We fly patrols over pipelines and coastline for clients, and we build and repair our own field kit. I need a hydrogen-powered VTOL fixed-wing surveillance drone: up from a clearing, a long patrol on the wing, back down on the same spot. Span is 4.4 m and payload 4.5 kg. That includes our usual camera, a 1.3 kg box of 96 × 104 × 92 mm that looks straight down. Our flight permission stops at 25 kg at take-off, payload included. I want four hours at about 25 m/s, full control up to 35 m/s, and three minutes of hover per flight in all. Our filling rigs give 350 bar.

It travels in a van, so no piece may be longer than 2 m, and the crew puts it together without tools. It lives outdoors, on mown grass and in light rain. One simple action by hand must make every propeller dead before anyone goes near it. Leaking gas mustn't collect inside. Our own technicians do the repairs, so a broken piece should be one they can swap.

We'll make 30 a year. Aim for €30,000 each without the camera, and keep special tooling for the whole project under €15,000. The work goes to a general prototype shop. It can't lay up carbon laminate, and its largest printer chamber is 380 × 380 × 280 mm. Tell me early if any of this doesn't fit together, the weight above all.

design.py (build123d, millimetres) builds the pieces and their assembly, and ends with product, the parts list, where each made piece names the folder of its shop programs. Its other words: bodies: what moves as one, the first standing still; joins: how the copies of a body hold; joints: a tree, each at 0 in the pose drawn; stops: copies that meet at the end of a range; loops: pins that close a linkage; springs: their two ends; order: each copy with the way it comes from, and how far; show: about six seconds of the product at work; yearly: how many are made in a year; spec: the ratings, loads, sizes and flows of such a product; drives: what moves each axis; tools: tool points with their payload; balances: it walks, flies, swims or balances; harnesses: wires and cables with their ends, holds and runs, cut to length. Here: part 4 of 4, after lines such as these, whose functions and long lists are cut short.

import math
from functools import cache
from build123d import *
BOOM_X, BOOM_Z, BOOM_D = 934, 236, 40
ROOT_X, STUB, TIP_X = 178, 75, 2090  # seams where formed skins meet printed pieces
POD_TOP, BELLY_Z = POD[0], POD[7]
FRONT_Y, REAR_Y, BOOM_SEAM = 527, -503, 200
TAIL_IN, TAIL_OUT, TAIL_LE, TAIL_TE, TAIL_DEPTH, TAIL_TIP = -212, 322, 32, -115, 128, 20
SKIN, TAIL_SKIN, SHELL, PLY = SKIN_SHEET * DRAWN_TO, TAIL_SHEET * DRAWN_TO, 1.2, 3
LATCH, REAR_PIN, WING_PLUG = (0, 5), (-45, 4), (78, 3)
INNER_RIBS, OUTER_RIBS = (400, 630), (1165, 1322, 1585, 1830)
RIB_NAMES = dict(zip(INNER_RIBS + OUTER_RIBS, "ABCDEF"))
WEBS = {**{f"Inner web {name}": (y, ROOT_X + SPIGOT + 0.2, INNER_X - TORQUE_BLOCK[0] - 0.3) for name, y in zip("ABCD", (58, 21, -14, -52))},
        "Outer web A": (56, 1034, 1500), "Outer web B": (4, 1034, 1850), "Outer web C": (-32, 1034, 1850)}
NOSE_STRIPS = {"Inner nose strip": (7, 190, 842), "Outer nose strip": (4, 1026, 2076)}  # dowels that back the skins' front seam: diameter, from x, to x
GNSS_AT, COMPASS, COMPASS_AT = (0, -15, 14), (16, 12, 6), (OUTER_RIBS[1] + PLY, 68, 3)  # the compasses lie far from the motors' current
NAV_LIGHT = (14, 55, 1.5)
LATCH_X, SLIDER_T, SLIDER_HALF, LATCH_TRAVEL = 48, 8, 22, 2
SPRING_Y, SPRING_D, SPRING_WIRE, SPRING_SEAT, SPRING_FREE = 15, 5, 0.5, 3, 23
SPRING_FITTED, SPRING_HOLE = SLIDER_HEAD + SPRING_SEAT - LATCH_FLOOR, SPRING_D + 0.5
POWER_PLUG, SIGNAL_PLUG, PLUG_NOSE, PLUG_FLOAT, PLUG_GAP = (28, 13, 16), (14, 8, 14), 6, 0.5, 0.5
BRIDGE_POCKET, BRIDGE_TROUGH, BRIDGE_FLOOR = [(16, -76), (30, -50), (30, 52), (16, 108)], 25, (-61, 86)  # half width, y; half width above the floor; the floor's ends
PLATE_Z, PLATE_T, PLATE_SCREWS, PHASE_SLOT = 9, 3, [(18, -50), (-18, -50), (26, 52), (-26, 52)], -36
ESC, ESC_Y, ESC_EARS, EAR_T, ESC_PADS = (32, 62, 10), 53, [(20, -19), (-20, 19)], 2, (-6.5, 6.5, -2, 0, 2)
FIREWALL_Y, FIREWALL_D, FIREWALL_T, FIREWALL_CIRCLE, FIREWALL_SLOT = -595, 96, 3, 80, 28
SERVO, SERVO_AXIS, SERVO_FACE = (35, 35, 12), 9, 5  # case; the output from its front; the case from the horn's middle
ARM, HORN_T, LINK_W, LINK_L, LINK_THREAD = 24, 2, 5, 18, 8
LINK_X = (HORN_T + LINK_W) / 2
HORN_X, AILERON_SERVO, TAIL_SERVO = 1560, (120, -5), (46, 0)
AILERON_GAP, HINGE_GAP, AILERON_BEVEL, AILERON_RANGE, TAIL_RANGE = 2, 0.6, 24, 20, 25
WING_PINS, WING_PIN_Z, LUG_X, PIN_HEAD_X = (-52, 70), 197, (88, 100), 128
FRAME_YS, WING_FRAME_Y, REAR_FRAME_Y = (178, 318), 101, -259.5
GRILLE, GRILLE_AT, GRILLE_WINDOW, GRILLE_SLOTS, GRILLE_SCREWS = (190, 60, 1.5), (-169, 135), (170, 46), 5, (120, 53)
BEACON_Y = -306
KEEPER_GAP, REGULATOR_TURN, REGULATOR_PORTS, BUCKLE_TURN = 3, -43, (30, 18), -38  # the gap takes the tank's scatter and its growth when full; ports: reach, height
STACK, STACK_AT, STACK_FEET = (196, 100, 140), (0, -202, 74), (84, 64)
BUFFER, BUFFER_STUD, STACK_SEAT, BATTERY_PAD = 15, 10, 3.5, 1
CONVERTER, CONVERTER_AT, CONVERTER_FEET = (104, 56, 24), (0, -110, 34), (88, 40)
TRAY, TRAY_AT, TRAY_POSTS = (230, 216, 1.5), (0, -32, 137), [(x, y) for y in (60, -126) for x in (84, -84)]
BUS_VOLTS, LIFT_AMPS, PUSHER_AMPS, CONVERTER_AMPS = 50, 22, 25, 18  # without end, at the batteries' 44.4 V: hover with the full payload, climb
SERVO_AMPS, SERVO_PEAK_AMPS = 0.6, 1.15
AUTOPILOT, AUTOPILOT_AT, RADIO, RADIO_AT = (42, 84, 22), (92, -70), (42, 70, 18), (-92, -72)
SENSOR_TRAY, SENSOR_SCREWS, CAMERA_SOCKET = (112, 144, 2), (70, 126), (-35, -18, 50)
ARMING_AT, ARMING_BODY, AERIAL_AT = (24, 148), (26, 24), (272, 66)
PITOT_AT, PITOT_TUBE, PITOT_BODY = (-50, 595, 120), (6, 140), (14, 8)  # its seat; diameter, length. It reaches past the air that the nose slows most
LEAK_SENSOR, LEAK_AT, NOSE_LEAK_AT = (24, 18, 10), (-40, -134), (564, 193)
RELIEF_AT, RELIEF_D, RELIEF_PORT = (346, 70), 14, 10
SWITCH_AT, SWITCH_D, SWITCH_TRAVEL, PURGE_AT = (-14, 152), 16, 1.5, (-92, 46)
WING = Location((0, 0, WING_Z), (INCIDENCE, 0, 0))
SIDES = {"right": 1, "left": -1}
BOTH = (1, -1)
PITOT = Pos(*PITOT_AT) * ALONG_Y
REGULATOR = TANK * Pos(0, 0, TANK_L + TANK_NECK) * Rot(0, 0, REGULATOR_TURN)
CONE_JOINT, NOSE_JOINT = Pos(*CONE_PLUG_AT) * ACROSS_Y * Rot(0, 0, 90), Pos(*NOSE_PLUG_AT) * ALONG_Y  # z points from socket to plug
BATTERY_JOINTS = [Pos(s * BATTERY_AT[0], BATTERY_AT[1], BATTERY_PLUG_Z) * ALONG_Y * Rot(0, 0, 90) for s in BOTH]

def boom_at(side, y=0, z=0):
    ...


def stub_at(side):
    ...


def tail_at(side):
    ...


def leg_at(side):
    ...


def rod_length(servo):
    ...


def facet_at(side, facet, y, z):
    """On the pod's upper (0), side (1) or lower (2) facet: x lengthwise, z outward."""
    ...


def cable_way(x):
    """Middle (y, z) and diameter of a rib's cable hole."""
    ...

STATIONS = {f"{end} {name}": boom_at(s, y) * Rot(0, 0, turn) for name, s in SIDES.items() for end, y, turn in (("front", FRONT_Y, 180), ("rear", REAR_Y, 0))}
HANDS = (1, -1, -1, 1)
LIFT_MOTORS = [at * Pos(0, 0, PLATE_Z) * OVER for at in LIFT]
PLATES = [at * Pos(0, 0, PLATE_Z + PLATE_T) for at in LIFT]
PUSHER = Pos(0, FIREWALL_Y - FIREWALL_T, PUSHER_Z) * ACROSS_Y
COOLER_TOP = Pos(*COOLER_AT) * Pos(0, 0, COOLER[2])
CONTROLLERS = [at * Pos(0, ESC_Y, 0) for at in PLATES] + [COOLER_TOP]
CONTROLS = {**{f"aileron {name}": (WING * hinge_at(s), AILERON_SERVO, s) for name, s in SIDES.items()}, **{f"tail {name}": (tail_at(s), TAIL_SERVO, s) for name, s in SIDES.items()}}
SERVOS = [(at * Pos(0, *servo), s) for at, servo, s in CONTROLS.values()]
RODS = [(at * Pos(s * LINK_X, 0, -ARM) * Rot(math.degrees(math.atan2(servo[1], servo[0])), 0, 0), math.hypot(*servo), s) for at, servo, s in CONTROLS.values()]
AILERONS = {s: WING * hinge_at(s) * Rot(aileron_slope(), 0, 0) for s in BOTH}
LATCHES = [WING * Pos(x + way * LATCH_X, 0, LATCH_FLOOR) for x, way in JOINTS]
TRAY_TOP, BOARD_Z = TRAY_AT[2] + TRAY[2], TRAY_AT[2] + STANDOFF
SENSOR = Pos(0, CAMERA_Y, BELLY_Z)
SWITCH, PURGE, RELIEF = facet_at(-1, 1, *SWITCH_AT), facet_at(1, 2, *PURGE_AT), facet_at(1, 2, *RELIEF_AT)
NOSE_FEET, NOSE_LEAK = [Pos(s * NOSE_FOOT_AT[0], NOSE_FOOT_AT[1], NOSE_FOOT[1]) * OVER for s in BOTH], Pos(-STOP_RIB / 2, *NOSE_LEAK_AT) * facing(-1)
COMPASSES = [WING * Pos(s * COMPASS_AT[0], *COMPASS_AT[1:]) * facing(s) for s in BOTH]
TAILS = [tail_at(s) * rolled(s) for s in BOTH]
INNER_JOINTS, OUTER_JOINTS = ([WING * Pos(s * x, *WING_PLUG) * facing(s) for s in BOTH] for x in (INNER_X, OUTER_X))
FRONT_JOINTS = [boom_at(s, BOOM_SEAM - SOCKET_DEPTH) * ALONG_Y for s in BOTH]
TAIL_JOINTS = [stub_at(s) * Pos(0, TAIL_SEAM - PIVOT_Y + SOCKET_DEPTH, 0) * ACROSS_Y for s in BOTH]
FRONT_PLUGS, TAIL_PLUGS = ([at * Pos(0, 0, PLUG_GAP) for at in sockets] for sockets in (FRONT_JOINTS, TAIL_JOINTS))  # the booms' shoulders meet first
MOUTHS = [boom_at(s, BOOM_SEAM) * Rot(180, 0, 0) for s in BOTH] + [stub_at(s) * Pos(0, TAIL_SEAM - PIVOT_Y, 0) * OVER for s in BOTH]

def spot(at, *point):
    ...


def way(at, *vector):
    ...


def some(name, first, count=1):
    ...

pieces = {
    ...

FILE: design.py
    **{name: {"bought": size} for size, names in {
        "TAPPING 2.2x6.5": ["Grille screw", "Aerial cover screw", "Latch screw"], "TAPPING 2.2x13": ["Servo screw"], "TAPPING 2.9x9.5": ["Frame screw", "Bulkhead screw", "Nacelle screw"], "TAPPING 2.9x13": ["Leg screw"],
        "ISO7380 M3x5": ["Controller screw", "Cowl screw"], "ISO7380 M3x6": ["Board screw", "Camera screw", "Cooler screw"], "ISO7380 M3x16": ["Plate screw"],
        "ISO7380 M3x10": ["Converter screw", "Spinner screw", "Lid screw"], "ISO7380 M4x8": ["Motor screw", "Firewall screw"],
        "ISO10511 M2": ["Link nut"], "ISO4032 M3": ["Jam nut"], "ISO10511 M3": ["Plate nut"], "ISO10511 M4": ["Mount nut"],
        "ISO4762 M2x10": ["Link screw"], "ISO4762 M3x20": ["Propeller screw"], "ISO4762 M3x40": ["Hub screw"],
        "INSERT M3x5.7": ["Insert M3"], "INSERT M4x6": ["Insert M4", "Clamp insert"], "INSERT M5x8": ["Insert M5"], "STANDOFF M3x8": ["Standoff"], "ISO2338 8x40": ["Rear pin"], "FOOT 10x3": ["Tank stop"],
        f"ROD M3x{rod_length(AILERON_SERVO)}": ["Aileron pushrod"], f"ROD M3x{rod_length(TAIL_SERVO)}": ["Tail pushrod"]}.items() for name in names},
}

# ---- what moves
PROPELLERS = ["Lift propeller CCW-1", "Lift propeller CW-1", "Lift propeller CW-2", "Lift propeller CCW-2"]
PUSHRODS = some("Aileron pushrod", 1, 2) + some("Tail pushrod", 1, 2)
MOUNTS = ["Motor plate-1", "Boom bridge-1", "Motor plate-2", "Boom bridge-2"]
bodies, joints, loops, drives, stops, springs, joins = {"airframe": ["Rear shell-1"]}, [], [], [], [], [], []


def hinge(name, on, at, axis, **more):
    joints.append({"name": name, "type": "hinge", "on": on, "moves": name, "at": at, "axis": axis, **more})


def fasten(how, piece, *others):
    joins.extend([other, piece, how] for other in others)


for k, (name, at) in enumerate(STATIONS.items()):
    bodies[f"rotor {name}"] = [f"Lift motor rotor-{k + 1}", PROPELLERS[k], f"Clamp plate-{k + 1}", *some("Propeller screw", 4 * k + 1, 4)]
    hinge(f"rotor {name}", "airframe", spot(at), [0, 0, 1])
    drives.append({"joint": f"rotor {name}", "by": [f"Lift motor stator-{k + 1}", f"Lift motor rotor-{k + 1}"], "rated": 2.4, "peak": 4, "speed": 31200})  # 5200 rpm gives 105 N at 2.9 N m
bodies["pusher"] = ["Pusher motor rotor-1", "Spinner backplate-1", "Hub spacer-1", "Pusher propeller-1", "Clamp plate-5", *some("Hub screw", 1, 4), "Spinner-1", "Spinner screw-1"]
hinge("pusher", "airframe", spot(PUSHER, 0, 0, 25), [0, 1, 0])
drives.append({"joint": "pusher", "by": ["Pusher motor stator-1", "Pusher motor rotor-1"], "rated": 1.5, "peak": 3, "speed": 36000})

for k, (name, (at, servo, side)) in enumerate(CONTROLS.items()):
    n, axis, arm_pin = k % 2 + 1, way(at, 1, 0, 0), spot(at, side * LINK_X, servo[0], servo[1] - ARM)
    if k < 2:
        bodies[name], swing, kind = [f"{name.capitalize()}-1", f"Aileron horn-{n}"], AILERON_RANGE, {"flexes": f"Hinge tape-{n}"}
    else:
        parts = [f"{piece}-{n}" for piece in ("Tail spar", "Tail yoke", "Tail skin A", "Tail skin B", "Tail horn", "Horn plate")]
        bodies[name], swing, kind = parts + some("Tail rib", 2 * n - 1, 2) + some("Tail tip", 2 * n - 1, 2), TAIL_RANGE, {}
    bodies[name] += [f"Link {part}-{2 * k + 1}" for part in ("screw", "ball", "nut")]
    bodies[f"{name} servo"] = [f"Servo output-{k + 1}", *(f"Link {part}-{2 * k + 2}" for part in ("screw", "ball", "nut"))]
    bodies[f"{name} rod"] = [PUSHRODS[k], *some("Ball link", 2 * k + 1, 2), *some("Jam nut", 2 * k + 1, 2)]
    hinge(f"{name} servo", "airframe", spot(at, 0, *servo), axis, range=[-swing, swing])
    hinge(f"{name} rod", f"{name} servo", arm_pin, axis)  # both ends of the rod are balls, which work in one plane
    hinge(name, "airframe", spot(at), axis, **kind)
    loops.append({"between": [f"{name} rod", name], "at": spot(at, side * LINK_X, 0, -ARM), "axis": axis})
    drives.append({"joint": f"{name} servo", "by": [f"Servo case-{k + 1}", f"Servo output-{k + 1}"], "rated": 0.8, "peak": 1.5, "speed": 500})

for k, at in enumerate(LATCHES):
    name = f"latch {('inner', 'outer')[k % 2]} {list(SIDES)[k // 2]}"
    bodies[name] = [f"Latch slider-{k + 1}"]
    joints.append({"name": name, "type": "slide", "on": "airframe", "moves": name, "at": spot(at, 0, 0, 15), "axis": way(at, 0, 0, -1), "range": [0, LATCH_TRAVEL]})
    stops += [{"joint": name, "at": 0, "between": [bodies[name][0], f"Saddle {list(SIDES)[k // 2]}-1"]}, {"joint": name, "at": LATCH_TRAVEL, "between": [bodies[name][0], f"Latch cover-{k + 1}"]}]
    springs += [{"copy": copy, "from": ["airframe", spot(at, 0, s * SPRING_Y, 0)], "to": [name, spot(at, 0, s * SPRING_Y, SPRING_FITTED)]} for copy, s in zip(some("Latch spring", 2 * k + 1, 2), BOTH)]
bodies["master switch"] = ["Switch plunger-1"]
joints.append({"name": "master switch", "type": "slide", "on": "airframe", "moves": "master switch", "at": spot(SWITCH), "axis": way(SWITCH), "range": [0, SWITCH_TRAVEL],
               "holds_by": ["Master switch-1", "Switch plunger-1"]})
stops += [{"joint": "master switch", "at": at, "between": ["Switch plunger-1", "Master switch-1"]} for at in (0, SWITCH_TRAVEL)]

fasten("glue", "Rear shell-1", "Front shell-1", "Arming socket-1", "Master switch-1", "Purge outlet-1")
fasten("glue", "Front shell-1", "Wing frame-1", *some("Tank frame", 1, 3), *some("Tank cradle", 1, 2), "Tank keeper-1", "Socket holder-1", *some("Aerial", 1, 2), "Relief outlet-1")
fasten("glue", "Rear frame-1", "Air duct-1", "Power socket-5")
fasten("glue", "Socket holder-1", "Signal socket-5")
fasten("glue", "Tank frame-2", "Tank frame-3")  # doubled over the nose feet
fasten("glue", "Tank keeper-1", "Cradle pad-3")
fasten("glue", "Wing frame-1", "Stop web-1", "Tank stop-1")
fasten("glue", "Nose cover-1", "Pitot probe-1", "Signal plug-5", *some("Tank stop", 2, 2))
fasten("glue", "Tail cone-1", "Beacon-1", "Skid foot-1", "Power plug-5")
fasten("glue", "Wing centre-1", "Centre spar-1")
fasten("glue", "Aerial cover-1", "Roof vent-1", "Wing centre-1")  # the cover is bedded on its ledge in peelable silicone, against rain
# These five units sit on double-sided tape, and peel off
fasten("glue", "Avionics tray-1", "Autopilot-1", "Radio-1")
fasten("glue", "Wing centre-1", "GNSS receiver-1")
fasten("glue", "Rear shell-1", "Leak sensor-1")
fasten("glue", "Nose cover-1", "Leak sensor-2")
# The inserts are knurled and melted in, the standoffs clinch, and the arming plug is held by its sprung contacts
fasten("press", "Rear shell-1", *some("Insert M4", 1, 4), *some("Insert M3", 1, 4))
fasten("press", "Tail cone-1", *some("Insert M4", 5, 4))
fasten("press", "Wing centre-1", *some("Insert M5", 1, 4))
fasten("press", "Front shell-1", *some("Insert M5", 5, 2))
for k, bulkhead in enumerate(some("Front bulkhead", 1, 2) + some("Stub bulkhead", 1, 2), 1):
    fasten("press", bulkhead, f"Clamp insert-{k}")
fasten("press", "Avionics tray-1", *some("Standoff", 1, 8))
fasten("press", "Arming socket-1", "Arming plug-1")
# The tank's strap is buckled, the batteries' close by hook and loop
fasten("tie", "Tank strap-1", "Hydrogen tank-1", "Tank cradle-2")
for n, side in enumerate(SIDES, 1):
    fasten("glue", f"Tank cradle-{n}", f"Cradle pad-{n}")
    fasten("glue", f"Battery tray-{n}", *some("Tank frame", 1, 2), f"Battery pad-{n}")
    fasten("glue", f"Grille-{n}", f"Air filter-{n}")
    fasten("glue", f"Battery stop {side}-1", "Front shell-1", "Tank frame-1", f"Battery socket-{n}")
    fasten("tie", f"Battery strap-{n}", f"Hover battery-{n}", f"Battery tray-{n}")
    inner, outer = [f"Rib A-{n}", f"Rib B-{n}", f"End rib {side}-1"], [f"Root rib {side}-1", *(f"Rib {name}-{n}" for name in "CDEF"), f"Winglet {side}-1"]
    tail = [f"Tail yoke-{n}", *some("Tail rib", 2 * n - 1, 2), *some("Tail tip", 2 * n - 1, 2)]
    fasten("glue", "Centre spar-1", *inner)
    for name in (*WEBS, *NOSE_STRIPS):
        panel = name.split()[0]
        crossed = [f"Rib {letter}-{n}" for x, letter in RIB_NAMES.items() if name in WEBS and WEBS[name][1] < x < WEBS[name][2]]
        fasten("glue", f"{name}-{n}", f"{panel} lower skin {side}-1", f"{panel} upper skin {side}-1", *crossed, *["Wing centre-1", f"End rib {side}-1"] * name.startswith("Inner web"))
    fasten("glue", f"Rib D-{n}", f"Compass-{n}")
    fasten("glue", f"Inner lower skin {side}-1", "Wing centre-1", *inner, f"Inner upper skin {side}-1")
    fasten("glue", f"Inner upper skin {side}-1", "Wing centre-1", *inner)
    fasten("glue", f"End rib {side}-1", f"Latch pin-{2 * n - 1}", f"Rear pin-{2 * n - 1}", f"Power socket-{n}")
    fasten("glue", f"Outer spar-{n}", *outer, f"Servo frame {side}-1")
    fasten("glue", f"Wing joiner-{n}", *outer[:3])
    fasten("glue", f"Rib D-{n + 2}", f"Rib D-{n}", f"Outer spar-{n}", f"Wing joiner-{n}")  # doubled where the joiner ends
    fasten("glue", f"Outer lower skin {side}-1", *outer, f"Rear web-{n}", f"Servo frame {side}-1", f"Outer upper skin {side}-1")
    fasten("glue", f"Outer upper skin {side}-1", *outer, f"Rear web-{n}", f"Hinge tape-{n}")
    fasten("glue", f"Root rib {side}-1", f"Latch pin-{2 * n}", f"Rear pin-{2 * n}", f"Signal plug-{n}")
    fasten("glue", f"Winglet {side}-1", ("Green light-1", "Red light-1")[n - 1])
    fasten("glue", f"Aileron {side}-1", f"Aileron horn-{n}", f"Hinge tape-{n}")
    fasten("glue", f"Saddle {side}-1", f"Main boom-{n}", f"Joiner sleeve-{n}", f"Power plug-{n}", f"Signal socket-{n}")
    fasten("glue", f"Boom bridge-{n}", f"Main boom-{n}", f"Tail boom-{n}", f"Rear nacelle-{n}")
    fasten("glue", f"Front boom-{n}", f"Front nacelle-{n}")
    fasten("glue", f"Main bulkhead-{n}", f"Power socket-{n + 2}")
    fasten("glue", f"Tail bulkhead-{n}", f"Signal socket-{n + 2}")
    fasten("glue", f"Front bulkhead-{n}", f"Front boom-{n}", f"Power plug-{n + 2}")  # a screw in its insert clocks each of these two while the glue sets
    fasten("glue", f"Stub bulkhead-{n}", f"Tail stub {side}-1", f"Signal plug-{n + 2}")
    fasten("snap", f"Boom button-{n}", f"Front boom-{n}", f"Main boom-{n}")
    fasten("snap", f"Tail button-{n}", f"Tail stub {side}-1", f"Tail boom-{n}")
    fasten("glue", f"Landing leg-{n}", f"Leg foot-{n}")
    fasten("glue", f"Tail stub {side}-1", *some("Pivot bush", 2 * n - 1, 2))  # set in line on a mandrel
    fasten("glue", f"Tail spar-{n}", *tail)
    fasten("glue", f"Tail skin A-{n}", *tail, f"Tail skin B-{n}")
    fasten("glue", f"Tail skin B-{n}", *tail)
    fasten("glue", f"Tail yoke-{n}", f"Tail horn-{n}")
    fasten("glue", f"Tail skin {'AB'[n - 1]}-{n}", f"Horn plate-{n}")

# ---- order of assembly
UP, DOWN, FORE, AFT = [0, 0, 1], [0, 0, -1], [0, 1, 0], [0, -1, 0]
WING_UP, WING_DOWN = way(WING), way(WING, 0, 0, -1)


def put(what, source=None, travel=40, **more):
    return {"put": [what] if isinstance(what, str) else what, **({"from": source, "travel": travel} if source else {}), **more}


def aside(name, steps, *where, **more):
    """Builds a group on the bench and puts it in."""
    return [{"group": name, "steps": steps}, put(f"@{name}", *where, **more)]


def motor_copies(kind, n):
    return [f"{kind} motor {part}-{n}" for part in ("base", "stator", "rotor")] + some(f"{kind} motor bearing", 2 * n - 1, 2)


def lift_drive(k, lid):
    n = k + 1
    return [put(motor_copies("Lift", n), DOWN, 50),
            put(some("Motor screw", 4 * k + 1, 4), UP), put(f"Motor controller-{n}", UP), put(some("Controller screw", 2 * k + 1, 2), UP), put(lid, UP), put(some("Lid screw", 2 * k + 1, 2), UP),
            put(PROPELLERS[k], DOWN), put(f"Clamp plate-{n}", DOWN), put(some("Propeller screw", 4 * k + 1, 4), DOWN)]


def servo_steps(k, cover):
    below = way(SERVOS[k][0], 0, 0, -1)
    return [put([f"Servo case-{k + 1}", f"Servo output-{k + 1}"], below), put(cover, below), put(some("Servo screw", 2 * k + 1, 2), below)]


def link_steps(k):
    at, _, side = RODS[k]
    ends = list(enumerate(BOTH, 2 * k + 1))
    rod_steps = [put(PUSHRODS[k]), *(put(part, way(at, 0, -s, 0), 20) for n, s in ends for part in (f"Jam nut-{n}", [f"Ball link-{n}", f"Link ball-{n}"]))]
    return [*aside(f"{list(CONTROLS)[k]} pushrod", rod_steps, way(at, 0, 0, -1)),
            *(put(f"Link {part}-{n}", way(at, s * side * to, 0, 0), 15) for n, s in ends for part, to in (("screw", 1), ("nut", -1)))]


def inner_wing_steps(n, side, s):
    out = [s, 0, 0]
    ladder = [put(f"Inner web A-{n}"), put([f"Rib A-{n}", f"Rib B-{n}"], WING_DOWN), put([f"Inner web {name}-{n}" for name in "BCD"], WING_UP)]
    return [*aside(f"ribs and webs {side}", ladder, out, 720), put(f"End rib {side}-1", out, 60), put([f"Latch pin-{2 * n - 1}", f"Rear pin-{2 * n - 1}", f"Power socket-{n}"], out),
            put(f"Inner lower skin {side}-1", WING_DOWN), put(f"Inner nose strip-{n}", WING_UP), put(f"Inner upper skin {side}-1", WING_UP)]


def boom_steps(n, side, s):
    """The harness is soldered to the front socket on the bench and fed in at the tube's mouth; its other housings go on where their wires come out."""
    tail_end = [put(f"Tail bulkhead-{n}"), put(f"Signal socket-{n + 2}", AFT)]
    front_end = [put(f"Main bulkhead-{n}"), put(f"Power socket-{n + 2}", FORE)]
    return [put(f"Saddle {side}-1"), put(f"Main boom-{n}", AFT, 420), put(f"Joiner sleeve-{n}", [s, 0, 0], 110), put(some("Latch slider", 2 * n - 1, 2), WING_DOWN),
            put(some("Latch spring", 4 * n - 3, 4), WING_DOWN), put(some("Latch cover", 2 * n - 1, 2), WING_DOWN), put(some("Latch screw", 4 * n - 3, 4), WING_DOWN),
            put(f"Boom bridge-{n}", AFT, 60), put(f"Tail boom-{n}", AFT, 60), put(f"Rear nacelle-{n}", DOWN),
            *aside(f"front socket {side}", front_end, FORE, 100), put(f"Bulkhead screw-{n}", DOWN, 20), put(f"Power plug-{n}", [-s, 0, 0]), put(f"Signal socket-{n}", [s, 0, 0]),
            *aside(f"tail socket {side}", tail_end, AFT, 100), put(f"Bulkhead screw-{n + 2}", way(MOUTHS[n + 1]), 20), *lift_drive(2 * n - 1, f"Rear lid-{n}"),
            put(f"Landing leg-{n}", way(leg_at(s), 0, 0, -1), 70), put(some("Leg screw", 2 * n - 1, 2), way(leg_at(s), 1, 0, 0), 30), put(f"Leg foot-{n}", DOWN, 20)]


def spigot_plug_steps(name, bulkhead, k, plug, source):
    """The plug gets its wires on the bench, and they are fed in ahead of it."""
    return aside(name, [put(bulkhead), put(f"Clamp insert-{k}", way(MOUTHS[k - 1]), 20), put(plug, source)], source, 60)


def front_boom_steps(n):
    return [put(f"Front boom-{n}"), put(f"Boom button-{n}", AFT, 110), put(f"Front nacelle-{n}", FORE, 60), put(f"Nacelle screw-{n}", DOWN, 20),
            *spigot_plug_steps(f"front plug {n}", f"Front bulkhead-{n}", n, f"Power plug-{n + 2}", AFT),
            put(f"Motor plate-{n}", UP), put(some("Plate screw", 4 * n - 3, 4), UP), put(some("Plate nut", 4 * n - 3, 4), DOWN), *lift_drive(2 * n - 2, f"Front lid-{n}")]


def tail_steps(n, side, s):
    at = TAILS[n - 1]
    out, back = way(at, 1, 0, 0), way(at, -1, 0, 0)
    return [put(f"Tail stub {side}-1"), put(f"Pivot bush-{2 * n - 1}", out), put(f"Pivot bush-{2 * n}", back), put(f"Tail button-{n}", FORE, 110),
            *spigot_plug_steps(f"tail plug {n}", f"Stub bulkhead-{n}", n + 2, f"Signal plug-{n + 2}", FORE),
            *servo_steps(n + 1, f"Tail servo cover {side}-1"), put(f"Tail yoke-{n}", way(at, 0, -1, 0), 80), put(f"Tail spar-{n}", out, 300),
            put(f"Tail rib-{2 * n - 1}", out, 160), put(f"Tail rib-{2 * n}", back, 100), put(f"Tail tip-{2 * n - 1}", out), put(f"Tail tip-{2 * n}", back),
            put(f"Tail skin A-{n}", way(at)), put(f"Tail skin B-{n}", way(at, 0, 0, -1)), put(f"Tail horn-{n}", way(tail_at(s), 0, 0, -1)), put(f"Horn plate-{n}", way(tail_at(s))), *link_steps(n + 1)]


def outer_wing_steps(n, side, s):
    out, back = [s, 0, 0], [-s, 0, 0]
    aileron = [put(f"Aileron {side}-1"), put(f"Aileron horn-{n}", way(AILERONS[s], 0, 0, -1))]
    return [put(f"Outer spar-{n}"), put(f"Rib E-{n}", out, 540), put(f"Rib F-{n}", out, 300), put(f"Rib D-{n}", back, 350), put(f"Rib D-{n + 2}", back, 350), put(f"Rib C-{n}", back, 200), put(f"Root rib {side}-1", back),
            put(f"Wing joiner-{n}", back, 350), put([f"Latch pin-{2 * n}", f"Rear pin-{2 * n}", f"Signal plug-{n}"], back), put(f"Winglet {side}-1", out),
            put(f"Servo frame {side}-1", way(WING, 0, 1, 0), 70), put(f"Outer lower skin {side}-1", WING_DOWN), put(f"Rear web-{n}", WING_UP),
            put([f"Outer web {name}-{n}" for name in "ABC"], WING_UP), put(f"Outer nose strip-{n}", WING_UP), put(f"Compass-{n}", WING_UP),
            put(("Green light-1", "Red light-1")[n - 1], way(WING, 0, 1, 0)), put(f"Outer upper skin {side}-1", WING_UP), *servo_steps(n - 1, f"Wing servo cover {side}-1"),
            put(f"Hinge tape-{n}", WING_UP), *aside(f"aileron {side}", aileron, WING_DOWN), *link_steps(n - 1)]


def grille_steps(n, s):
    out = way(facet_at(s, 1, *GRILLE_AT))
    return [*aside(f"grille {n}", [put(f"Air filter-{n}"), put(f"Grille-{n}", out)], out), put(some("Grille screw", 4 * n - 3, 4), out)]


avionics_steps = [put("Avionics tray-1"), put(some("Standoff", 1, 8), DOWN), put(["Power board-1", "Signal board-1", "Autopilot-1", "Radio-1"], UP), put(some("Board screw", 1, 8), UP)]
pusher_steps = [put("Firewall-1"), put(motor_copies("Pusher", 1), AFT), put(some("Motor screw", 17, 4), FORE), put("Motor cowl-1", AFT, 160), put(some("Cowl screw", 1, 4), AFT, 120)]
cooler_steps = [put("Cooling plate-1"), put("Motor controller-5", UP), put(some("Controller screw", 9, 2), UP)]
cone_steps = [put("Tail cone-1"), put(some("Insert M4", 5, 4), AFT), put("Beacon-1", UP), put("Skid foot-1", DOWN), put("Power plug-5", FORE),
              *aside("pusher controller", cooler_steps, FORE, 200), put(some("Cooler screw", 1, 2), DOWN, 70),
              *aside("pusher motor", pusher_steps, [0, -1, 0.6], 80), put(some("Firewall screw", 1, 4), AFT, 120),
              put("Spinner backplate-1", AFT, 60), put("Hub spacer-1", AFT, 60), put("Pusher propeller-1", AFT, 60), put("Clamp plate-5", AFT), put(some("Hub screw", 1, 4), AFT, 60),
              put("Spinner-1", AFT, 70), put("Spinner screw-1", AFT, 60)]
centre_steps = [put("Wing centre-1"), put(some("Insert M5", 1, 2), [1, 0, 0], 20), put(some("Insert M5", 3, 2), [-1, 0, 0], 20), put("Centre spar-1", [1, 0, 0], 1100),
                *inner_wing_steps(1, "right", 1), *inner_wing_steps(2, "left", -1), put("GNSS receiver-1", WING_UP),
                *aside("aerial cover", [put("Roof vent-1"), put("Aerial cover-1", WING_UP)], WING_UP), put(some("Aerial cover screw", 1, 3), WING_UP)]
PRESSED = way(WING, 0, 0, -LATCH_TRAVEL)
half_wing_steps = [*aside("boom right", boom_steps(1, "right", 1)), *aside("centre wing", centre_steps, [-1, 0, 0], 60, aside={"Latch slider-1": PRESSED})]
wing_steps = [*aside("boom left", boom_steps(2, "left", -1)), *aside("wing and right boom", half_wing_steps, [1, 0, 0], 60, aside={"Latch slider-3": PRESSED})]
order = [put("Rear shell-1"), put(some("Insert M4", 1, 4), UP, 60), put(some("Insert M3", 1, 4), DOWN, 20), put("Front shell-1", FORE),
         *aside("wing frame", [put("Wing frame-1"), put("Stop web-1", AFT)], FORE, 300), put("Tank stop-1", FORE, 300),
         *(step for n, side in enumerate(SIDES, 1) for step in aside(f"battery socket {side}", [put(f"Battery stop {side}-1"), put(f"Battery socket-{n}", FORE)], FORE, 240)),
         put("Tank frame-1", FORE, 220), *aside("rear cradle", [put("Tank cradle-1"), put("Cradle pad-1", UP)], FORE, 200), *aside("keeper", [put("Tank keeper-1"), put("Cradle pad-3", DOWN)], FORE, 200),
         put("Tank frame-3", FORE, 80), put("Tank frame-2", FORE, 80), *aside("front cradle", [put("Tank cradle-2"), put("Cradle pad-2", UP)], FORE, 90),
         *aside("nose socket", [put("Socket holder-1"), put("Signal socket-5", FORE)], FORE), put(some("Insert M5", 5, 2), DOWN, 20), put(some("Nose foot", 1, 2), DOWN, 20),
         put(some("Battery tray", 1, 2), FORE, 250), put(some("Battery pad", 1, 2), path=[[0, 0, 5], [0, 250, 0]]),
         *(put(f"Aerial-{n}", way(facet_at(s, 2, *AERIAL_AT)), 20) for n, s in enumerate(BOTH, 1)), put("Relief outlet-1", way(RELIEF), 25),
         put("Leak sensor-1", AFT, 180), put("Arming socket-1", way(SWITCH)), put(["Master switch-1", "Switch plunger-1"], way(SWITCH)), put("Purge outlet-1", way(PURGE), 25),
         put("Boost converter-1", path=[[0, 0, 40], [0, -220, 0]]), put(some("Converter screw", 1, 4), DOWN, 20),
         put(some("Rubber mount", 5, 4), UP), *aside("avionics", avionics_steps, path=[[0, 0, BUFFER_STUD + 1], [0, -380, 0]]), put(some("Mount nut", 5, 4), UP),
         *aside("stack", [put("Fuel cell-1"), put(some("Rubber mount", 1, 4), DOWN)], path=[[0, 0, BUFFER_STUD + 1], [0, -150, 0]]), put(some("Mount nut", 1, 4), DOWN),
         *aside("baffle", [put("Rear frame-1"), put(["Air duct-1", "Power socket-5"], AFT)], AFT), put(some("Frame screw", 1, 4), AFT),
         *grille_steps(1, 1), *grille_steps(2, -1),
         put(some("Cover strap", 1, 4), AFT), put(some("Cover screw", 1, 2), UP), put(some("Cover screw", 3, 2), DOWN, 20),
         put(some("Cover strap", 5, 4), FORE), put(some("Cover screw", 5, 2), UP), put(some("Cover screw", 7, 2), DOWN, 20),
         *aside("tail cone", cone_steps, AFT, 60), put(some("Cover screw", 9, 2), UP), put(some("Cover screw", 11, 2), DOWN, 20),
         *aside("sensor", [put("Sensor tray-1"), put("Camera-1", UP), put(some("Camera screw", 1, 4), DOWN, 20)], DOWN, 110), put(some("Hatch screw", 1, 4), DOWN, 20),
         put(some("Hover battery", 1, 2), FORE, 250), put(some("Battery strap", 1, 2), in_place="tied"),
         *aside("tank", [put("Hydrogen tank-1"), put("Regulator-1", FORE)], FORE, 300), put("Tank strap-1", in_place="tied"),
         *aside("nose", [put("Nose cover-1"), put("Pitot probe-1", AFT, 320), put(some("Tank stop", 2, 2), path=[[-3, -3, 0], [-15, 0, 0], [0, -220, 0]]),
                         put("Leak sensor-2", path=[[-12, 0, 0], [0, -220, 0]]), put("Signal plug-5", AFT)], FORE, 260),
         put(some("Cover screw", 13, 2), UP), put(some("Cover screw", 15, 2), DOWN, 20),
         *aside("wing", wing_steps, UP, 80), put(some("Wing screw", 1, 2), [1, 0, 0], 50), put(some("Wing screw", 3, 2), [-1, 0, 0], 50)]
for n, (side, s) in enumerate(SIDES.items(), 1):
    order += [*aside(f"front boom {side}", front_boom_steps(n), FORE, 90), *aside(f"tail unit {side}", tail_steps(n, side, s), AFT, 90),
              *(put(f"Clamp screw-{k}", way(MOUTHS[k - 1]), 20) for k in (n, n + 2)),
              *aside(f"outer wing {side}", outer_wing_steps(n, side, s), [s, 0, 0], 380, aside={f"Latch slider-{2 * n}": PRESSED})]
order.append(put("Arming plug-1", way(SWITCH), 60))

# ---- wiring
# Currents are at the batteries' 44.4 V. Power wires are 200 C silicone: AWG12 bears 38 A without end, AWG10 51 A, AWG8 68 A.
# VBAT 50 V: two hover batteries (35 A each in hover, 90 A for seconds; 70 A fuse, 120 A contacts, AWG8) and the fuel cell (24 V, 33 A) through its converter (18 A; 25 A fuse).
# VBUS 50 V, 88 A in hover, 198 A for seconds: VBAT through the arming plug's two 120 A loops, which cut every motor when it is pulled.
#   Each motor has a branch of its own from the power board: 40 A fuse, XT60, AWG12 pair, 60 A contacts. The five outputs are alike, so any lead may go into any.
#   A lift controller takes 22 A in hover and limits itself to 41 A, which is full thrust (Inner wing, Boom and Front boom harnesses); the pusher's 25 A, and 34 A at most
#   (Pusher and Tail cone harnesses). Each motor plugs into its controller by three phase leads and an encoder lead;
#   the encoders park the lift propellers along the booms, and the pusher level, as it must be near the ground.
# VSW 50 V: VBAT through a slow 5 A fuse and the master switch. Fused from it: signal board 3 A, camera 1 A, radio 1 A.
#   On the signal board each converter has a 1 A fuse of its own, and so has the fuel cell's start-up supply, which opens the tank's valve and runs the fans.
# +7V4 right and left, 3 A each, from the signal board: that side's aileron and tail servos, compass and light (Inner wing, Boom, Outer wing and Tail harnesses).
# +5V, 3 A, from the signal board: the autopilot and, each through a 0.5 A fuse, GNSS, rear leak sensor, nose sensors and beacon. +5V_B, from the right +7V4, is the autopilot's second supply.
# CAN1 joins the autopilot to the five motor controllers, and is terminated in the two rear ones; CAN2 joins it to servos, sensors and fuel cell, and is terminated in the two
#   tail servos. Both run at 500 kbit/s, where CiA 301 allows stubs of 5.5 m; the longest is 1 m. Beside motor wires they are screened twisted pairs. No brakes.
CAN1, CAN2 = ([(f"{bus}_H", "AWG26 PTFE " + high, 0.05), (f"{bus}_L", "AWG26 PTFE " + low, 0.05)] for bus, high, low in (("CAN1", "white", "blue"), ("CAN2", "yellow", "green")))
JOINT_PINS = {POWER_PLUG: [(-10, -3), (10, -3), *((x, y) for x in (-4.2, -1.4, 1.4, 4.2) for y in (-1.5, 1.5)), (-10, 3), (10, 3)], SIGNAL_PLUG: [(x, 0) for x in (-3.75, -1.25, 1.25, 3.75)]}
CAN1_PINS, SERVO_PINS, CAN2_PINS, REAR_PINS = (3, 4, 9), (5, 6), (7, 8, 10), (11, 12)  # of a power plug, whose 1 and 2 feed the front motor or the pusher
harnesses = []


def pair(plus, size, amps):
    return [("GND", f"{size} black", amps), (plus, f"{size} red", amps)]


def wired(kinds, a, b, pins_a=range(1, 11), pins_b=range(1, 11)):
    return [[net, f"{a}.{i}", f"{b}.{j}", size, amps] for (net, size, amps), i, j in zip(kinds, pins_a, pins_b)]


def screened(bus, a, b, pins_a, pins_b):
    """A bus as a screened pair; the third pins take its drain wire."""
    cores = [(net, size.split()[-1], amps) for net, size, amps in bus] + [("GND", "grey", 0.01)]
    return {"kind": "3x0.14 screened PTFE cable, twisted pair and drain", "d": 2.4, "from": a, "to": b,
            "cores": [[net, str(i), str(j), colour, amps] for (net, colour, amps), i, j in zip(cores, pins_a, pins_b)]}


def node(bus, amps, rail):
    """DroneCAN's four wires."""
    minus, plus = pair(rail, "AWG26 PTFE", amps)
    return [plus, *bus, minus]


def end(on, by, at, point, out, row=(1, 0, 0), **more):
    return {"on": on, "by": by, "at": spot(at, *point), "out": way(at, *out), "row": way(at, *row), **more}


def on_board(board, ref, **more):
    return {"board": f"{board} board-1", "ref": ref, **more}


def cups(on, at, size, side, **more):
    """The contacts behind the socket (-1) or the plug (1) of a field joint."""
    return end(on, "solder", at, (0, 0, side * size[2]), (0, 0, side), pins={str(k): spot(at, *p, side * size[2]) for k, p in enumerate(JOINT_PINS[size], 1)}, **more)


def dab(on, at, along, **more):
    return {"by": "glue", "on": on, "at": at, "along": along, **more}


def harness(name, after, ends, runs, wires=(), holds=None, **more):
    harnesses.append({"name": name, "after": after, "ends": ends, "holds": holds or {}, "runs": runs, "wires": list(wires), **more})


def covered(cover, *via):
    return {"via": list(via), "cover": cover}


def motor_leads(name, after, base, at, outlet, n, frame, points, length, amps):
    """Points are (y, z) in the frame, whose x is the controller's."""
    socket = lambda by, x, *row: end(f"Motor controller-{n}", by, CONTROLLERS[n - 1], (x, -ESC[1] / 2, 6), (0, -1, 0), *row)
    across = Vector(way(at, 1, 0, 0)).dot(Vector(way(frame, 1, 0, 0)))
    harness(f"Encoder {name}", after, {"motor": end(base, "lead", at, (9 * across, outlet, 0), (0, 0, -1), (0, 1, 0), pitch=1), "esc": socket("JST GH 4", 12.5, UP)},
            [covered("twisted", "motor", length + 11, *(spot(frame, 9, *p) for p in points), "esc")],
            wired([(f"{net}{n}", f"AWG28 PTFE {colour}", 0.02) for net, colour in (("ENC+", "red"), ("SIN", "white"), ("COS", "yellow"), ("ENC-", "black"))], "motor", "esc"))
    harness(f"Phases {name}", after, {"motor": end(base, "lead", at, (0, outlet, 0), (0, 0, -1), pitch=3.8), "esc": socket("MR60", 0)},
            [["motor", length, *(spot(frame, 0, *p) for p in points), "esc"]], wired([(f"{phase}{n}", f"AWG14 silicone {colour}", amps) for phase, colour in zip("UVW", ("blue", "yellow", "orange"))], "motor", "esc"))


for k, (name, at) in enumerate(STATIONS.items()):
    motor_leads(name, f"Motor controller-{k + 1}", f"Lift motor base-{k + 1}", LIFT_MOTORS[k], PHASE_SLOT, k + 1, at, [(-24, 21), (-6, 19.5)], 53, 27)
motor_leads("pusher", "@pusher motor", "Pusher motor base-1", PUSHER, -FIREWALL_SLOT, 5, Pos(), [(-550, 141), (-470, 112)], 185, 22)

POD_FRAME, STACK_FRONT, X = Pos(), Pos(*STACK_AT) * Pos(0, STACK[1] / 2, 0), [1, 0, 0]

for n, (side, s) in enumerate(SIDES.items(), 1):
    boom, rail = boom_at(s), f"+7V4_{side[0].upper()}"
    servo_wires = lambda amps: pair(rail, "AWG22 PTFE", amps)[::-1] + CAN2
    in_rib = lambda x: spot(WING, s * (x + PLY / 2), *cable_way(x)[0])
    lift_pair, servo_pair = pair("VMOTOR", "AWG12 silicone", LIFT_AMPS), lambda amps: servo_wires(amps)[:2]
    outputs = {end: (on_board("Power", f"J{20 + k}", fitted_in_place=True, keyed="the five fused outputs are interchangeable"), pair(f"VM{k}>VMOTOR", "AWG12 silicone", LIFT_AMPS))
               for end, k in (("front", 2 * n - 1), ("rear", 2 * n))}
    harness(f"Inner wing {side}", f"Power socket-{n}",
            {**{end: socket for end, (socket, _) in outputs.items()}, "signal": on_board("Signal", f"J{1 + n}", fitted_in_place=True, keyed="the two wings' sockets are interchangeable"),
             "joint": cups(f"Power socket-{n}", INNER_JOINTS[n - 1], POWER_PLUG, -1)},
            [["front", 150, [s * 23, 38, 198], [s * 26, 72, 182], [s * 26, 96, 200], [s * 40, 84, 226], "fork"], ["rear", 165, [s * 8, 38, 198], [s * 9, 70, 186], [s * 10, 84, 212], [s * 38, 78, 232], "fork"],
             covered("braid", "signal", 240, [s * 44, -48, 188], [s * 44, 10, 204], [s * 42, 60, 208], "fork"), covered("braid", "fork", 29, "root", 315, spot(WING, s * ROOT_X, *WING_PLUG), "A", 240, "B", 220, "joint")],
            wired(outputs["front"][1], "front", "joint") + wired(outputs["rear"][1], "rear", "joint", pins_b=REAR_PINS) + wired(servo_pair(2 * SERVO_AMPS), "signal", "joint", (4, 5), SERVO_PINS),
            {"fork": {"at": spot(WING, s * 70, *WING_PLUG), "along": X}, "root": dab("Wing centre-1", spot(WING, s * (LUG_X[1] - 2), WING_PLUG[0], WING_PLUG[1] - 2), X),
             **{RIB_NAMES[x]: dab(f"Rib {RIB_NAMES[x]}-{n}", in_rib(x), X) for x in INNER_RIBS}},
            cables=[screened(CAN1, "signal", "joint", (1, 2, 3), CAN1_PINS), screened(CAN2, "signal", "joint", (7, 8, 6), CAN2_PINS)])
    supply = lambda k: end(f"Motor controller-{k}", "solder", CONTROLLERS[k - 1], (0, ESC[1] / 2, 3), (0, 1, 0), after=f"Motor controller-{k}",
                           pins={str(pin): spot(CONTROLLERS[k - 1], x, ESC[1] / 2, 3) for pin, x in enumerate(ESC_PADS, 1)})
    harness(f"Boom {side}", f"@front socket {side}",
            {"joint": cups(f"Power plug-{n}", INNER_JOINTS[n - 1], POWER_PLUG, 1), "front": cups(f"Power socket-{n + 2}", FRONT_JOINTS[n - 1], POWER_PLUG, -1, after=f"Power socket-{n + 2}"), "esc": supply(2 * n),
             "wing": cups(f"Signal socket-{n}", OUTER_JOINTS[n - 1], SIGNAL_PLUG, -1), "tail": cups(f"Signal socket-{n + 2}", TAIL_JOINTS[n - 1], SIGNAL_PLUG, -1)},
            [["joint", 31, "fork"], ["fork", 105, spot(boom, -s * 5, 92, -3), "front"], ["fork", 135, "wing"],
             covered("ties", "fork", 490, spot(boom, -s * 3, 64, 5), spot(boom, 0, 40, 13.3), spot(boom, 0, -100, 0), "nacelle"), ["nacelle", 46, "esc"],
             ["nacelle", 150, spot(boom, -14, REAR_Y + 92, 15), spot(boom, -20, REAR_Y + 50, 19), "plate", 60, "window", 340, spot(boom, -4, REAR_Y - 95, 6), "tail"]],
            wired(lift_pair, "joint", "front") + wired(lift_pair, "joint", "esc", REAR_PINS) + [wire for to in ("wing", "tail") for wire in wired(servo_pair(SERVO_AMPS), "joint", to, SERVO_PINS)],
            {"fork": {"at": spot(WING, s * (BOOM_X - 28), *WING_PLUG), "along": X}, "nacelle": {"at": spot(boom, 0, REAR_Y + 128, 6), "along": FORE},
             **{hold: dab(f"Boom bridge-{n}", spot(boom, x, REAR_Y + y, PLATE_Z + PLATE_T + 2.2), FORE) for hold, x, y in (("plate", -22, 0), ("window", -10, BRIDGE_FLOOR[0] + 3))}},
            cables=[screened(CAN1, "joint", "front", CAN1_PINS, CAN1_PINS), screened(CAN1, "joint", "esc", CAN1_PINS, (3, 4, 5)), *(screened(CAN2, "joint", to, CAN2_PINS, (3, 4, 2)) for to in ("wing", "tail"))])
    harness(f"Front boom {side}", f"@front plug {n}", {"joint": cups(f"Power plug-{n + 2}", FRONT_PLUGS[n - 1], POWER_PLUG, 1), "esc": supply(2 * n - 1)},
            [["joint", 305, spot(boom, 11, BOOM_SEAM - 10, 0), spot(boom, 11, BOOM_SEAM + 30, 0), spot(boom, 0, FRONT_Y - 150, 4), "esc"]], wired(lift_pair, "joint", "esc"),
            cables=[screened(CAN1, "joint", "esc", CAN1_PINS, (3, 4, 5))])
    servo_lead = lambda k: end(f"Servo case-{k}", "JST PA 4", SERVOS[k - 1][0], (-s * 18, SERVO_AXIS, 0), (0, 1, 0))  # with slack to draw the servo out of its hatch
    harness(f"Tail {side}", f"@tail plug {n}", {"joint": cups(f"Signal plug-{n + 2}", TAIL_PLUGS[n - 1], SIGNAL_PLUG, 1), "servo": servo_lead(n + 2)},
            [covered("twisted", "joint", 130, spot(stub_at(s), -s * 10, 125, 0), spot(stub_at(s), s * 8, 100, 4), spot(stub_at(s), -s * 11, 80, 0), "servo")], wired(servo_wires(SERVO_AMPS), "joint", "servo"))
    servo, tip = SERVOS[n - 1][0], WING * Pos(s * TIP_X, 0, 0)
    harness(f"Outer wing {side}", ("Green light-1", "Red light-1")[n - 1],
            {"joint": cups(f"Signal plug-{n}", OUTER_JOINTS[n - 1], SIGNAL_PLUG, 1), "servo": servo_lead(n), "compass": end(f"Compass-{n}", "solder", COMPASSES[n - 1], (0, 0, COMPASS[2]), UP, pitch=2.5),
             "light": end(("Green light-1", "Red light-1")[n - 1], "solder", tip, (s * NAV_LIGHT[0], NAV_LIGHT[1] - 9, NAV_LIGHT[2]), (0, -1, 0), (0, 0, 1), pitch=2.5)},
            [covered("twisted", "joint", 150, "C", 165, "D", 18, "tap", 165, "fork"), ["tap", 60, spot(COMPASSES[n - 1], s * 8, 0, 36), "compass"], ["fork", 70, spot(servo, -s * 48, 27, 0), spot(servo, -s * 24, 24, 0), "servo"],
             covered("twisted", "fork", 100, spot(servo, -s * 10, 23, 0), "E", 255, "F", 335, spot(tip, -s * 12, 34, 2.5), spot(tip, s * 5, 34, 2.5), "light")],
            wired(servo_wires(0.1), "joint", "compass") + wired(servo_pair(SERVO_AMPS), "joint", "servo")  # the servo's current keeps clear of the compass
            + wired(CAN2, "compass", "servo", (3, 4), (3, 4)) + wired(servo_pair(0.1), "compass", "light"),
            {"fork": {"at": spot(servo, -s * 65, 19, 0), "along": X}, "tap": {"at": in_rib(OUTER_RIBS[1] + 17), "along": X},
             **{RIB_NAMES[x]: dab(f"Rib {RIB_NAMES[x]}-{n}", in_rib(x), X) for x in OUTER_RIBS}})
    harness(f"Battery {side}", "@avionics",
            {"pack": end(f"Battery socket-{n}", "lead", BATTERY_JOINTS[n - 1], (0, 0, -POWER_PLUG[2]), DOWN, pitch=12), "board": on_board("Power", f"J{n}", keyed="the two battery inputs are interchangeable")},
            [["pack", 135, [s * 100, 120, 153], [s * 58, 96, 153], "board"]], wired(pair("VBAT", "AWG8 silicone", 2 * LIFT_AMPS - CONVERTER_AMPS / 2), "pack", "board"))
    across = [[-68, 25, 112], [-56, 76, 100], [0, 84, 96], [75, 86, 96]] if s > 0 else [[-104, 60, 112]]
    harness(f"Aerial {side}", "@avionics",
            {"radio": end("Radio-1", "SMA", Pos(*RADIO_AT, TRAY_TOP), (s * 9, RADIO[1] / 2, 9), FORE, keyed="either way round"), "aerial": end(f"Aerial-{n}", "lead", facet_at(s, 2, *AERIAL_AT), (-5, 0, -5.5), (-1, 0, 0), (0, 1, 0))},
            [["radio", (375 if s > 0 else 245), [RADIO_AT[0] + s * 9, 2, 134], *across, [s * 103, 125, 90], "frame", 95, "aerial"]], holds={"frame": dab("Tank frame-1", [s * 103, FRAME_YS[0] + PLY / 2, 75.1], FORE)},
            cables=[{"kind": "coax RG178", "d": 1.8, "from": "radio", "to": "aerial"}])

ARMING, CONVERTER_TOP, AUTOPILOT_TOP = facet_at(-1, 1, *ARMING_AT), Pos(*CONVERTER_AT) * Pos(0, 0, CONVERTER[2]), Pos(*AUTOPILOT_AT, TRAY_TOP + AUTOPILOT[2])
for name, ref, cup, net, length in (("A out", "J3", (7, 6), "VBAT", 49), ("A back", "J4", (7, -6), "VLINK", 70), ("B out", "J13", (-7, 6), "VBAT", 52), ("B back", "J14", (-7, -6), "VLINK", 74)):
    harness(f"Arming loop {name}", "@avionics", {"socket": end("Arming socket-1", "lead", ARMING, (*cup, -14), DOWN), "board": on_board("Power", ref, by="ring M5", out=[-1, 0, 0])},
            [["socket", length, "board"]], wired([(net, "AWG8 silicone red", 2 * LIFT_AMPS)], "socket", "board"))  # sleeved ring lugs, reached through the wing's bay
harness("Master switch", "@avionics", {"switch": end("Master switch-1", "solder", SWITCH, (0, 0, -18), DOWN, pitch=5), "board": on_board("Power", "J11")},
        [covered("twisted", "switch", 105, [-100, -14, 162], [-66, -28, 178], "board")], wired([(net, "AWG22 PTFE red", 2.4) for net in ("VFUSED", "VSW")], "switch", "board"))
harness("Stack", "@stack", {"stack": end("Fuel cell-1", "XT90", STACK_FRONT, (-40, 0, 24), FORE), "converter": end("Boost converter-1", "lead", CONVERTER_TOP, (-40, 10, 0), UP, pitch=6)},
        [["stack", 60, "converter"]], wired(pair("VSTACK", "AWG10 silicone", 33), "stack", "converter"))
harness("Converter", "@avionics", {"converter": end("Boost converter-1", "lead", CONVERTER_TOP, (40, 10, 0), UP, pitch=5), "board": on_board("Power", "J5", keyed="the motors' plugs are of the other gender")},
        [["converter", 160, [62, -62, 92], "tray", 125, [88, 0, 190], [68, -2, 204], "board"]], wired(pair("VCONV", "AWG12 silicone", CONVERTER_AMPS), "converter", "board"),
        {"tray": dab("Avionics tray-1", [101.2, 0, TRAY_AT[2] + 1], UP)})
PUSHER_PAIR, BEACON_PAIR = pair("VM5", "AWG12 silicone", PUSHER_AMPS), pair("+5V_J9", "AWG26 PTFE", 0.2)
harness("Pusher", "@baffle", {"power": on_board("Power", "J25", keyed="the five fused outputs are interchangeable"), "signal": on_board("Signal", "J9"), "joint": cups("Power socket-5", CONE_JOINT, POWER_PLUG, -1)},
        [["power", 205, [38, -28, 202], [85, -85, 200], "bay"], ["signal", 155, [32, -84, 180], [90, -104, 182], "bay"], covered("braid", "bay", 125, "joint")],
        wired(PUSHER_PAIR, "power", "joint") + wired(BEACON_PAIR, "signal", "joint", (5, 1), (5, 6)),
        {"bay": {**dab("Rear shell-1", spot(facet_at(1, 0, -140, 188), 0, 0, -SHELL - 5.2), FORE), "by": "tape"}}, cables=[screened(CAN1, "signal", "joint", (2, 3, 4), CAN1_PINS)])
harness("Tail cone", "@pusher controller",
        {"joint": cups("Power plug-5", CONE_JOINT, POWER_PLUG, 1), "beacon": end("Beacon-1", "lead", POD_FRAME, (0, BEACON_Y, POD_TOP - 6), DOWN, pitch=1.3),
         "esc": end("Motor controller-5", "solder", COOLER_TOP, (0, ESC[1] / 2, 5), FORE, pins={str(pin): spot(COOLER_TOP, x, ESC[1] / 2, 5) for pin, x in enumerate(ESC_PADS, 1)})},
        [["joint", 170, [96, -322, 146], [60, -324, 122], [20, -322, 102], "esc"], covered("twisted", "joint", 160, [70, -322, 195], [15, -310, 205], "beacon")],
        wired(PUSHER_PAIR, "joint", "esc") + wired(BEACON_PAIR, "joint", "beacon", (5, 6)), cables=[screened(CAN1, "joint", "esc", CAN1_PINS, (3, 4, 5))])
SENSE = [("ISENSE", "AWG26 PTFE violet", 0.01), ("VSENSE", "AWG26 PTFE grey", 0.01)]
harness("Board link", "Board screw-1", {"power": on_board("Power", "J9"), "signal": on_board("Signal", "J1")}, [["power", 55, [0, -45, 176], "signal"]],
        wired([SENSE[0], *pair("VAV", "AWG22 PTFE", 1.6), SENSE[1]], "power", "signal"))
harness("Autopilot", "Board screw-1", {"board": on_board("Signal", "J4"), "unit": end("Autopilot-1", "JST GH 10", AUTOPILOT_TOP, (-8, 8, 0), UP)}, [["board", 65, [64, -71, 180], "unit"]],
        wired(node(CAN1 + CAN2 + SENSE, 0.6, "+5V") + pair("+5V_B", "AWG26 PTFE", 0.6), "board", "unit"))
harness("Payload", "@avionics",
        {"board": on_board("Power", "J10"), "camera": end("Camera-1", "Micro-Fit 2x3", SENSOR, CAMERA_SOCKET, UP, FORE),
         "radio": end("Radio-1", "JST GH 8", Pos(*RADIO_AT, TRAY_TOP + RADIO[2]), (0, 0, 0), UP), "pilot": end("Autopilot-1", "JST GH 6", AUTOPILOT_TOP, (-8, 32, 0), UP)},
        [["board", 55, [36, -38, 176], "right"], covered("twisted", "pilot", 90, [70, -42, 184], "right"), covered("braid", "right", 75, "left"), ["left", 65, [-84, -62, 182], "radio"],
         covered("braid", "left", 240, [-88, -26, 176], [-92, -12, 138], [-100, -8, 96], [-80, -6, 82], [-62, -6, 102], [-44, -6, 110], "camera")],  # a loop lets the camera down to its plug
        wired(pair("VCAM", "AWG24 PTFE", 0.6), "board", "camera", (2, 1)) + wired(pair("VRADIO", "AWG26 PTFE", 0.2), "board", "radio", (4, 5))
        + wired([("TX>RX", "AWG26 PTFE blue", 0.01), ("RX>TX", "AWG26 PTFE brown", 0.01)], "pilot", "radio", (2, 3), (7, 8)),
        {"right": {"at": [12, -46, 190], "along": X}, "left": {"at": [-58, -42, 192], "along": X}},
        cables=[{"kind": "2x0.14 twisted pair, 100 ohm", "d": 1.8, "from": "camera", "to": "radio", "cores": [[f"ETH_{line}{pole}", str(pin + k), str(pin + k), colour, 0.02] for k, (pole, colour) in enumerate(zip("+-", colours))]}
                for line, pin, colours in (("A", 3, ("orange", "white")), ("B", 5, ("green", "grey")))])
harness("Fuel cell", "@stack", {"board": on_board("Signal", "J6", keyed="the power board's five-pin socket is beyond its reach"), "unit": end("Fuel cell-1", "JST PA 4", STACK_FRONT, (12, 0, 122), FORE)},
        [covered("twisted", "board", 100, [12, -95, 188], "unit")], wired(node(CAN2, 0.6, "VSTART"), "board", "unit", (5, 3, 4, 2)))
for name, ref, after, unit_end, length, points, holds in (
        ("GNSS", "J5", "GNSS receiver-1", end("GNSS receiver-1", "lead", WING * Pos(*GNSS_AT), (0, -24, 4), AFT, pitch=1.3), 150, [[-14, -92, 205]], {}),
        ("Leak sensor", "J7", "@avionics", end("Leak sensor-1", "lead", Pos(*LEAK_AT, POD_TOP - SHELL), (0, 0, -10), DOWN, pitch=1.3), 105, [[-32, -100, 190]], {}),
        ("Pitot", "J8", "@avionics", cups("Signal socket-5", NOSE_JOINT, SIGNAL_PLUG, -1), 315, [[-64, -50, 208], [-72, 40, 208], [-78, 110, 210], "rear", 145, "front", 52], {"rear": 1, "front": 2})):
    harness(name, after, {"board": on_board("Signal", ref, keyed="the three sensor sockets are interchangeable"), "unit": unit_end}, [covered("twisted", "board", length, *points, "unit")], wired(node(CAN2, 0.15, f"+5V_{ref}"), "board", "unit"),
            {hold: dab(f"Tank frame-{k}", [-93.6, FRAME_YS[k - 1] + PLY / 2, 203.4], FORE) for hold, k in holds.items()})
harness("Nose", "Signal plug-5", {"joint": cups("Signal plug-5", NOSE_JOINT, SIGNAL_PLUG, 1), "unit": end("Leak sensor-2", "JST GH 4", NOSE_LEAK, (5, -2, LEAK_SENSOR[2]), UP, (0, 1, 0), keyed="either socket")},
        [covered("twisted", "joint", 150, "roof", 75, [-44, 550, 200], "unit")], wired(node(CAN2, 0.15, "+5V_J8"), "joint", "unit"), {"roof": dab("Nose cover-1", [-55, 525, 221], [0, 1, -0.22])})
harness("Pitot link", "Signal plug-5", {"leak": end("Leak sensor-2", "JST GH 4", NOSE_LEAK, (-5, -2, LEAK_SENSOR[2]), UP, (0, 1, 0), keyed="either socket"),
                                        "unit": end("Pitot probe-1", "JST GH 4", PITOT, (0, 0, -PITOT_BODY[1]), DOWN)},
        [covered("twisted", "leak", 100, [-38, 560, 178], [-50, 562, 140], "unit")], wired(node(CAN2, 0.1, "+5V_J8"), "leak", "unit"))
frame_holds = lambda x, z: {hold: dab(f"Tank frame-{k}", [x, y + PLY / 2, z], FORE) for k, (hold, y) in enumerate(zip(("rear", "front"), FRAME_YS), 1)}
harness("Tank valve", "@stack", {"stack": end("Fuel cell-1", "JST GH 5", STACK_FRONT, (-70, 0, 126), FORE), "valve": end("Regulator-1", "JST GH 5", REGULATOR, (-32, 0, 12), (-1, 0, 0), (0, 1, 0), after="@tank")},
        [covered("sleeve", "stack", 340, [-78, -50, 204], [-80, 70, 200], "rear", 145, "front", 350, [-96, 480, 165], [-72, 548, 116], [-44, 572, 100], "valve")],
        wired([(net, f"AWG26 PTFE {colour}", 0.3) for net, colour in (("VALVE+", "orange"), ("VALVE-", "brown"), ("GAUGE+", "red"), ("GAUGE", "white"), ("GAUGE-", "black"))], "stack", "valve"), frame_holds(-83, 201.1))
harness("Hydrogen hose", "@stack", {"stack": end("Fuel cell-1", "fitting", STACK_FRONT, (60, 0, 130), FORE), "valve": end("Regulator-1", "fitting", REGULATOR, (30, 0, 12), X, (0, 1, 0), after="@tank")},
        [["stack", 350, [62, -50, 216], [78, 40, 208], [78, 100, 204], "rear", 145, "front", 335, [78, 480, 200], [58, 552, 182], "valve"]], holds=frame_holds(86, 202.1),
        cables=[{"kind": "PU hose 6x4", "d": 6, "from": "valve", "to": "stack"}])
harness("Relief hose", "Relief outlet-1",  # a swivel nut joins it to the relief port, however the tank lies in its cradles
        {"outlet": end("Relief outlet-1", "fitting", RELIEF, (RELIEF_D / 2, 0, -RELIEF_PORT), X, (0, 1, 0)), "port": end("Regulator-1", "fitting", REGULATOR, (0, *REGULATOR_PORTS), (0, 1, 0), after="@tank")},
        [["outlet", 270, [100, 430, 82], [88, 495, 80], [62, 545, 80], "port"]], cables=[{"kind": "braided PTFE hose DN6, 250 bar", "d": 9, "from": "port", "to": "outlet"}])
harness("Purge hose", "@stack", {"stack": end("Fuel cell-1", "fitting", STACK_FRONT, (68, 0, 26), FORE), "outlet": end("Purge outlet-1", "fitting", PURGE, (0, 0, -14), DOWN)},
        [["stack", 90, [68, -112, 99], "outlet"]], cables=[{"kind": "PU hose 4x2.5", "d": 4, "from": "stack", "to": "outlet"}])  # falls all the way, so its water runs out


def flying(lift, cruise, roll=0, pitch=0, yaw=0):
    """Turns of the lift rotors and the pusher, and degrees on the controls."""
    return {**{f"rotor {name}": 360 * lift * hand for name, hand in zip(STATIONS, HANDS)}, "pusher": 360 * cruise,
            **{f"aileron {side} servo": s * roll for side, s in SIDES.items()}, **{f"tail {side} servo": pitch + s * yaw for side, s in SIDES.items()}}


product = {
    "name": "Hydrogen VTOL fixed-wing surveillance drone", "yearly": 30, "balances": True,
    "pieces": pieces, "bodies": bodies, "joins": joins, "joints": joints, "loops": loops, "stops": stops, "springs": springs, "drives": drives, "order": order, "harnesses": harnesses,
    "tools": [{"on": "Sensor tray-1", "at": spot(SENSOR), "payload_kg": 4.5}],
    "show": [{"move": flying(4, 0), "seconds": 1.6, "steady": True}, {"move": flying(7, 3, pitch=-TAIL_RANGE), "seconds": 1.2, "steady": True},
             {"move": flying(7, 6, roll=AILERON_RANGE, yaw=TAIL_RANGE), "seconds": 1.1, "steady": True}, {"move": flying(7, 9, roll=-AILERON_RANGE, yaw=-TAIL_RANGE), "seconds": 1.1, "steady": True},
             {"move": flying(10, 10), "seconds": 1.2, "steady": True}],
    # Without carbon laminate it weighs 24.3 kg with wires and camera, and 27.5 kg with the full payload, for which spars, drives and wiring are sized (thrust 1.5 times the weight).
    # Where 25 kg at take-off is the limit, that leaves 2 kg of payload
    "spec": {"grams": 21800, "size": [4400, None, None], "volts": BUS_VOLTS, "use": "outdoor",
             "loads": [*({"on": mount, "newtons": 103, "way": UP, "at": spot(at)} for mount, at in zip(MOUNTS, PLATES)), {"on": "Firewall-1", "newtons": 90, "way": FORE},  # full thrust
                       *({"on": f"Tail spar-{n}", "newtons": 55, "way": way(tail_at(s)), "at": spot(tail_at(s), s * (TAIL_IN + TAIL_OUT) / 2, 0, 0)} for n, s in enumerate(BOTH, 1))]},  # full control at 35 m/s
}
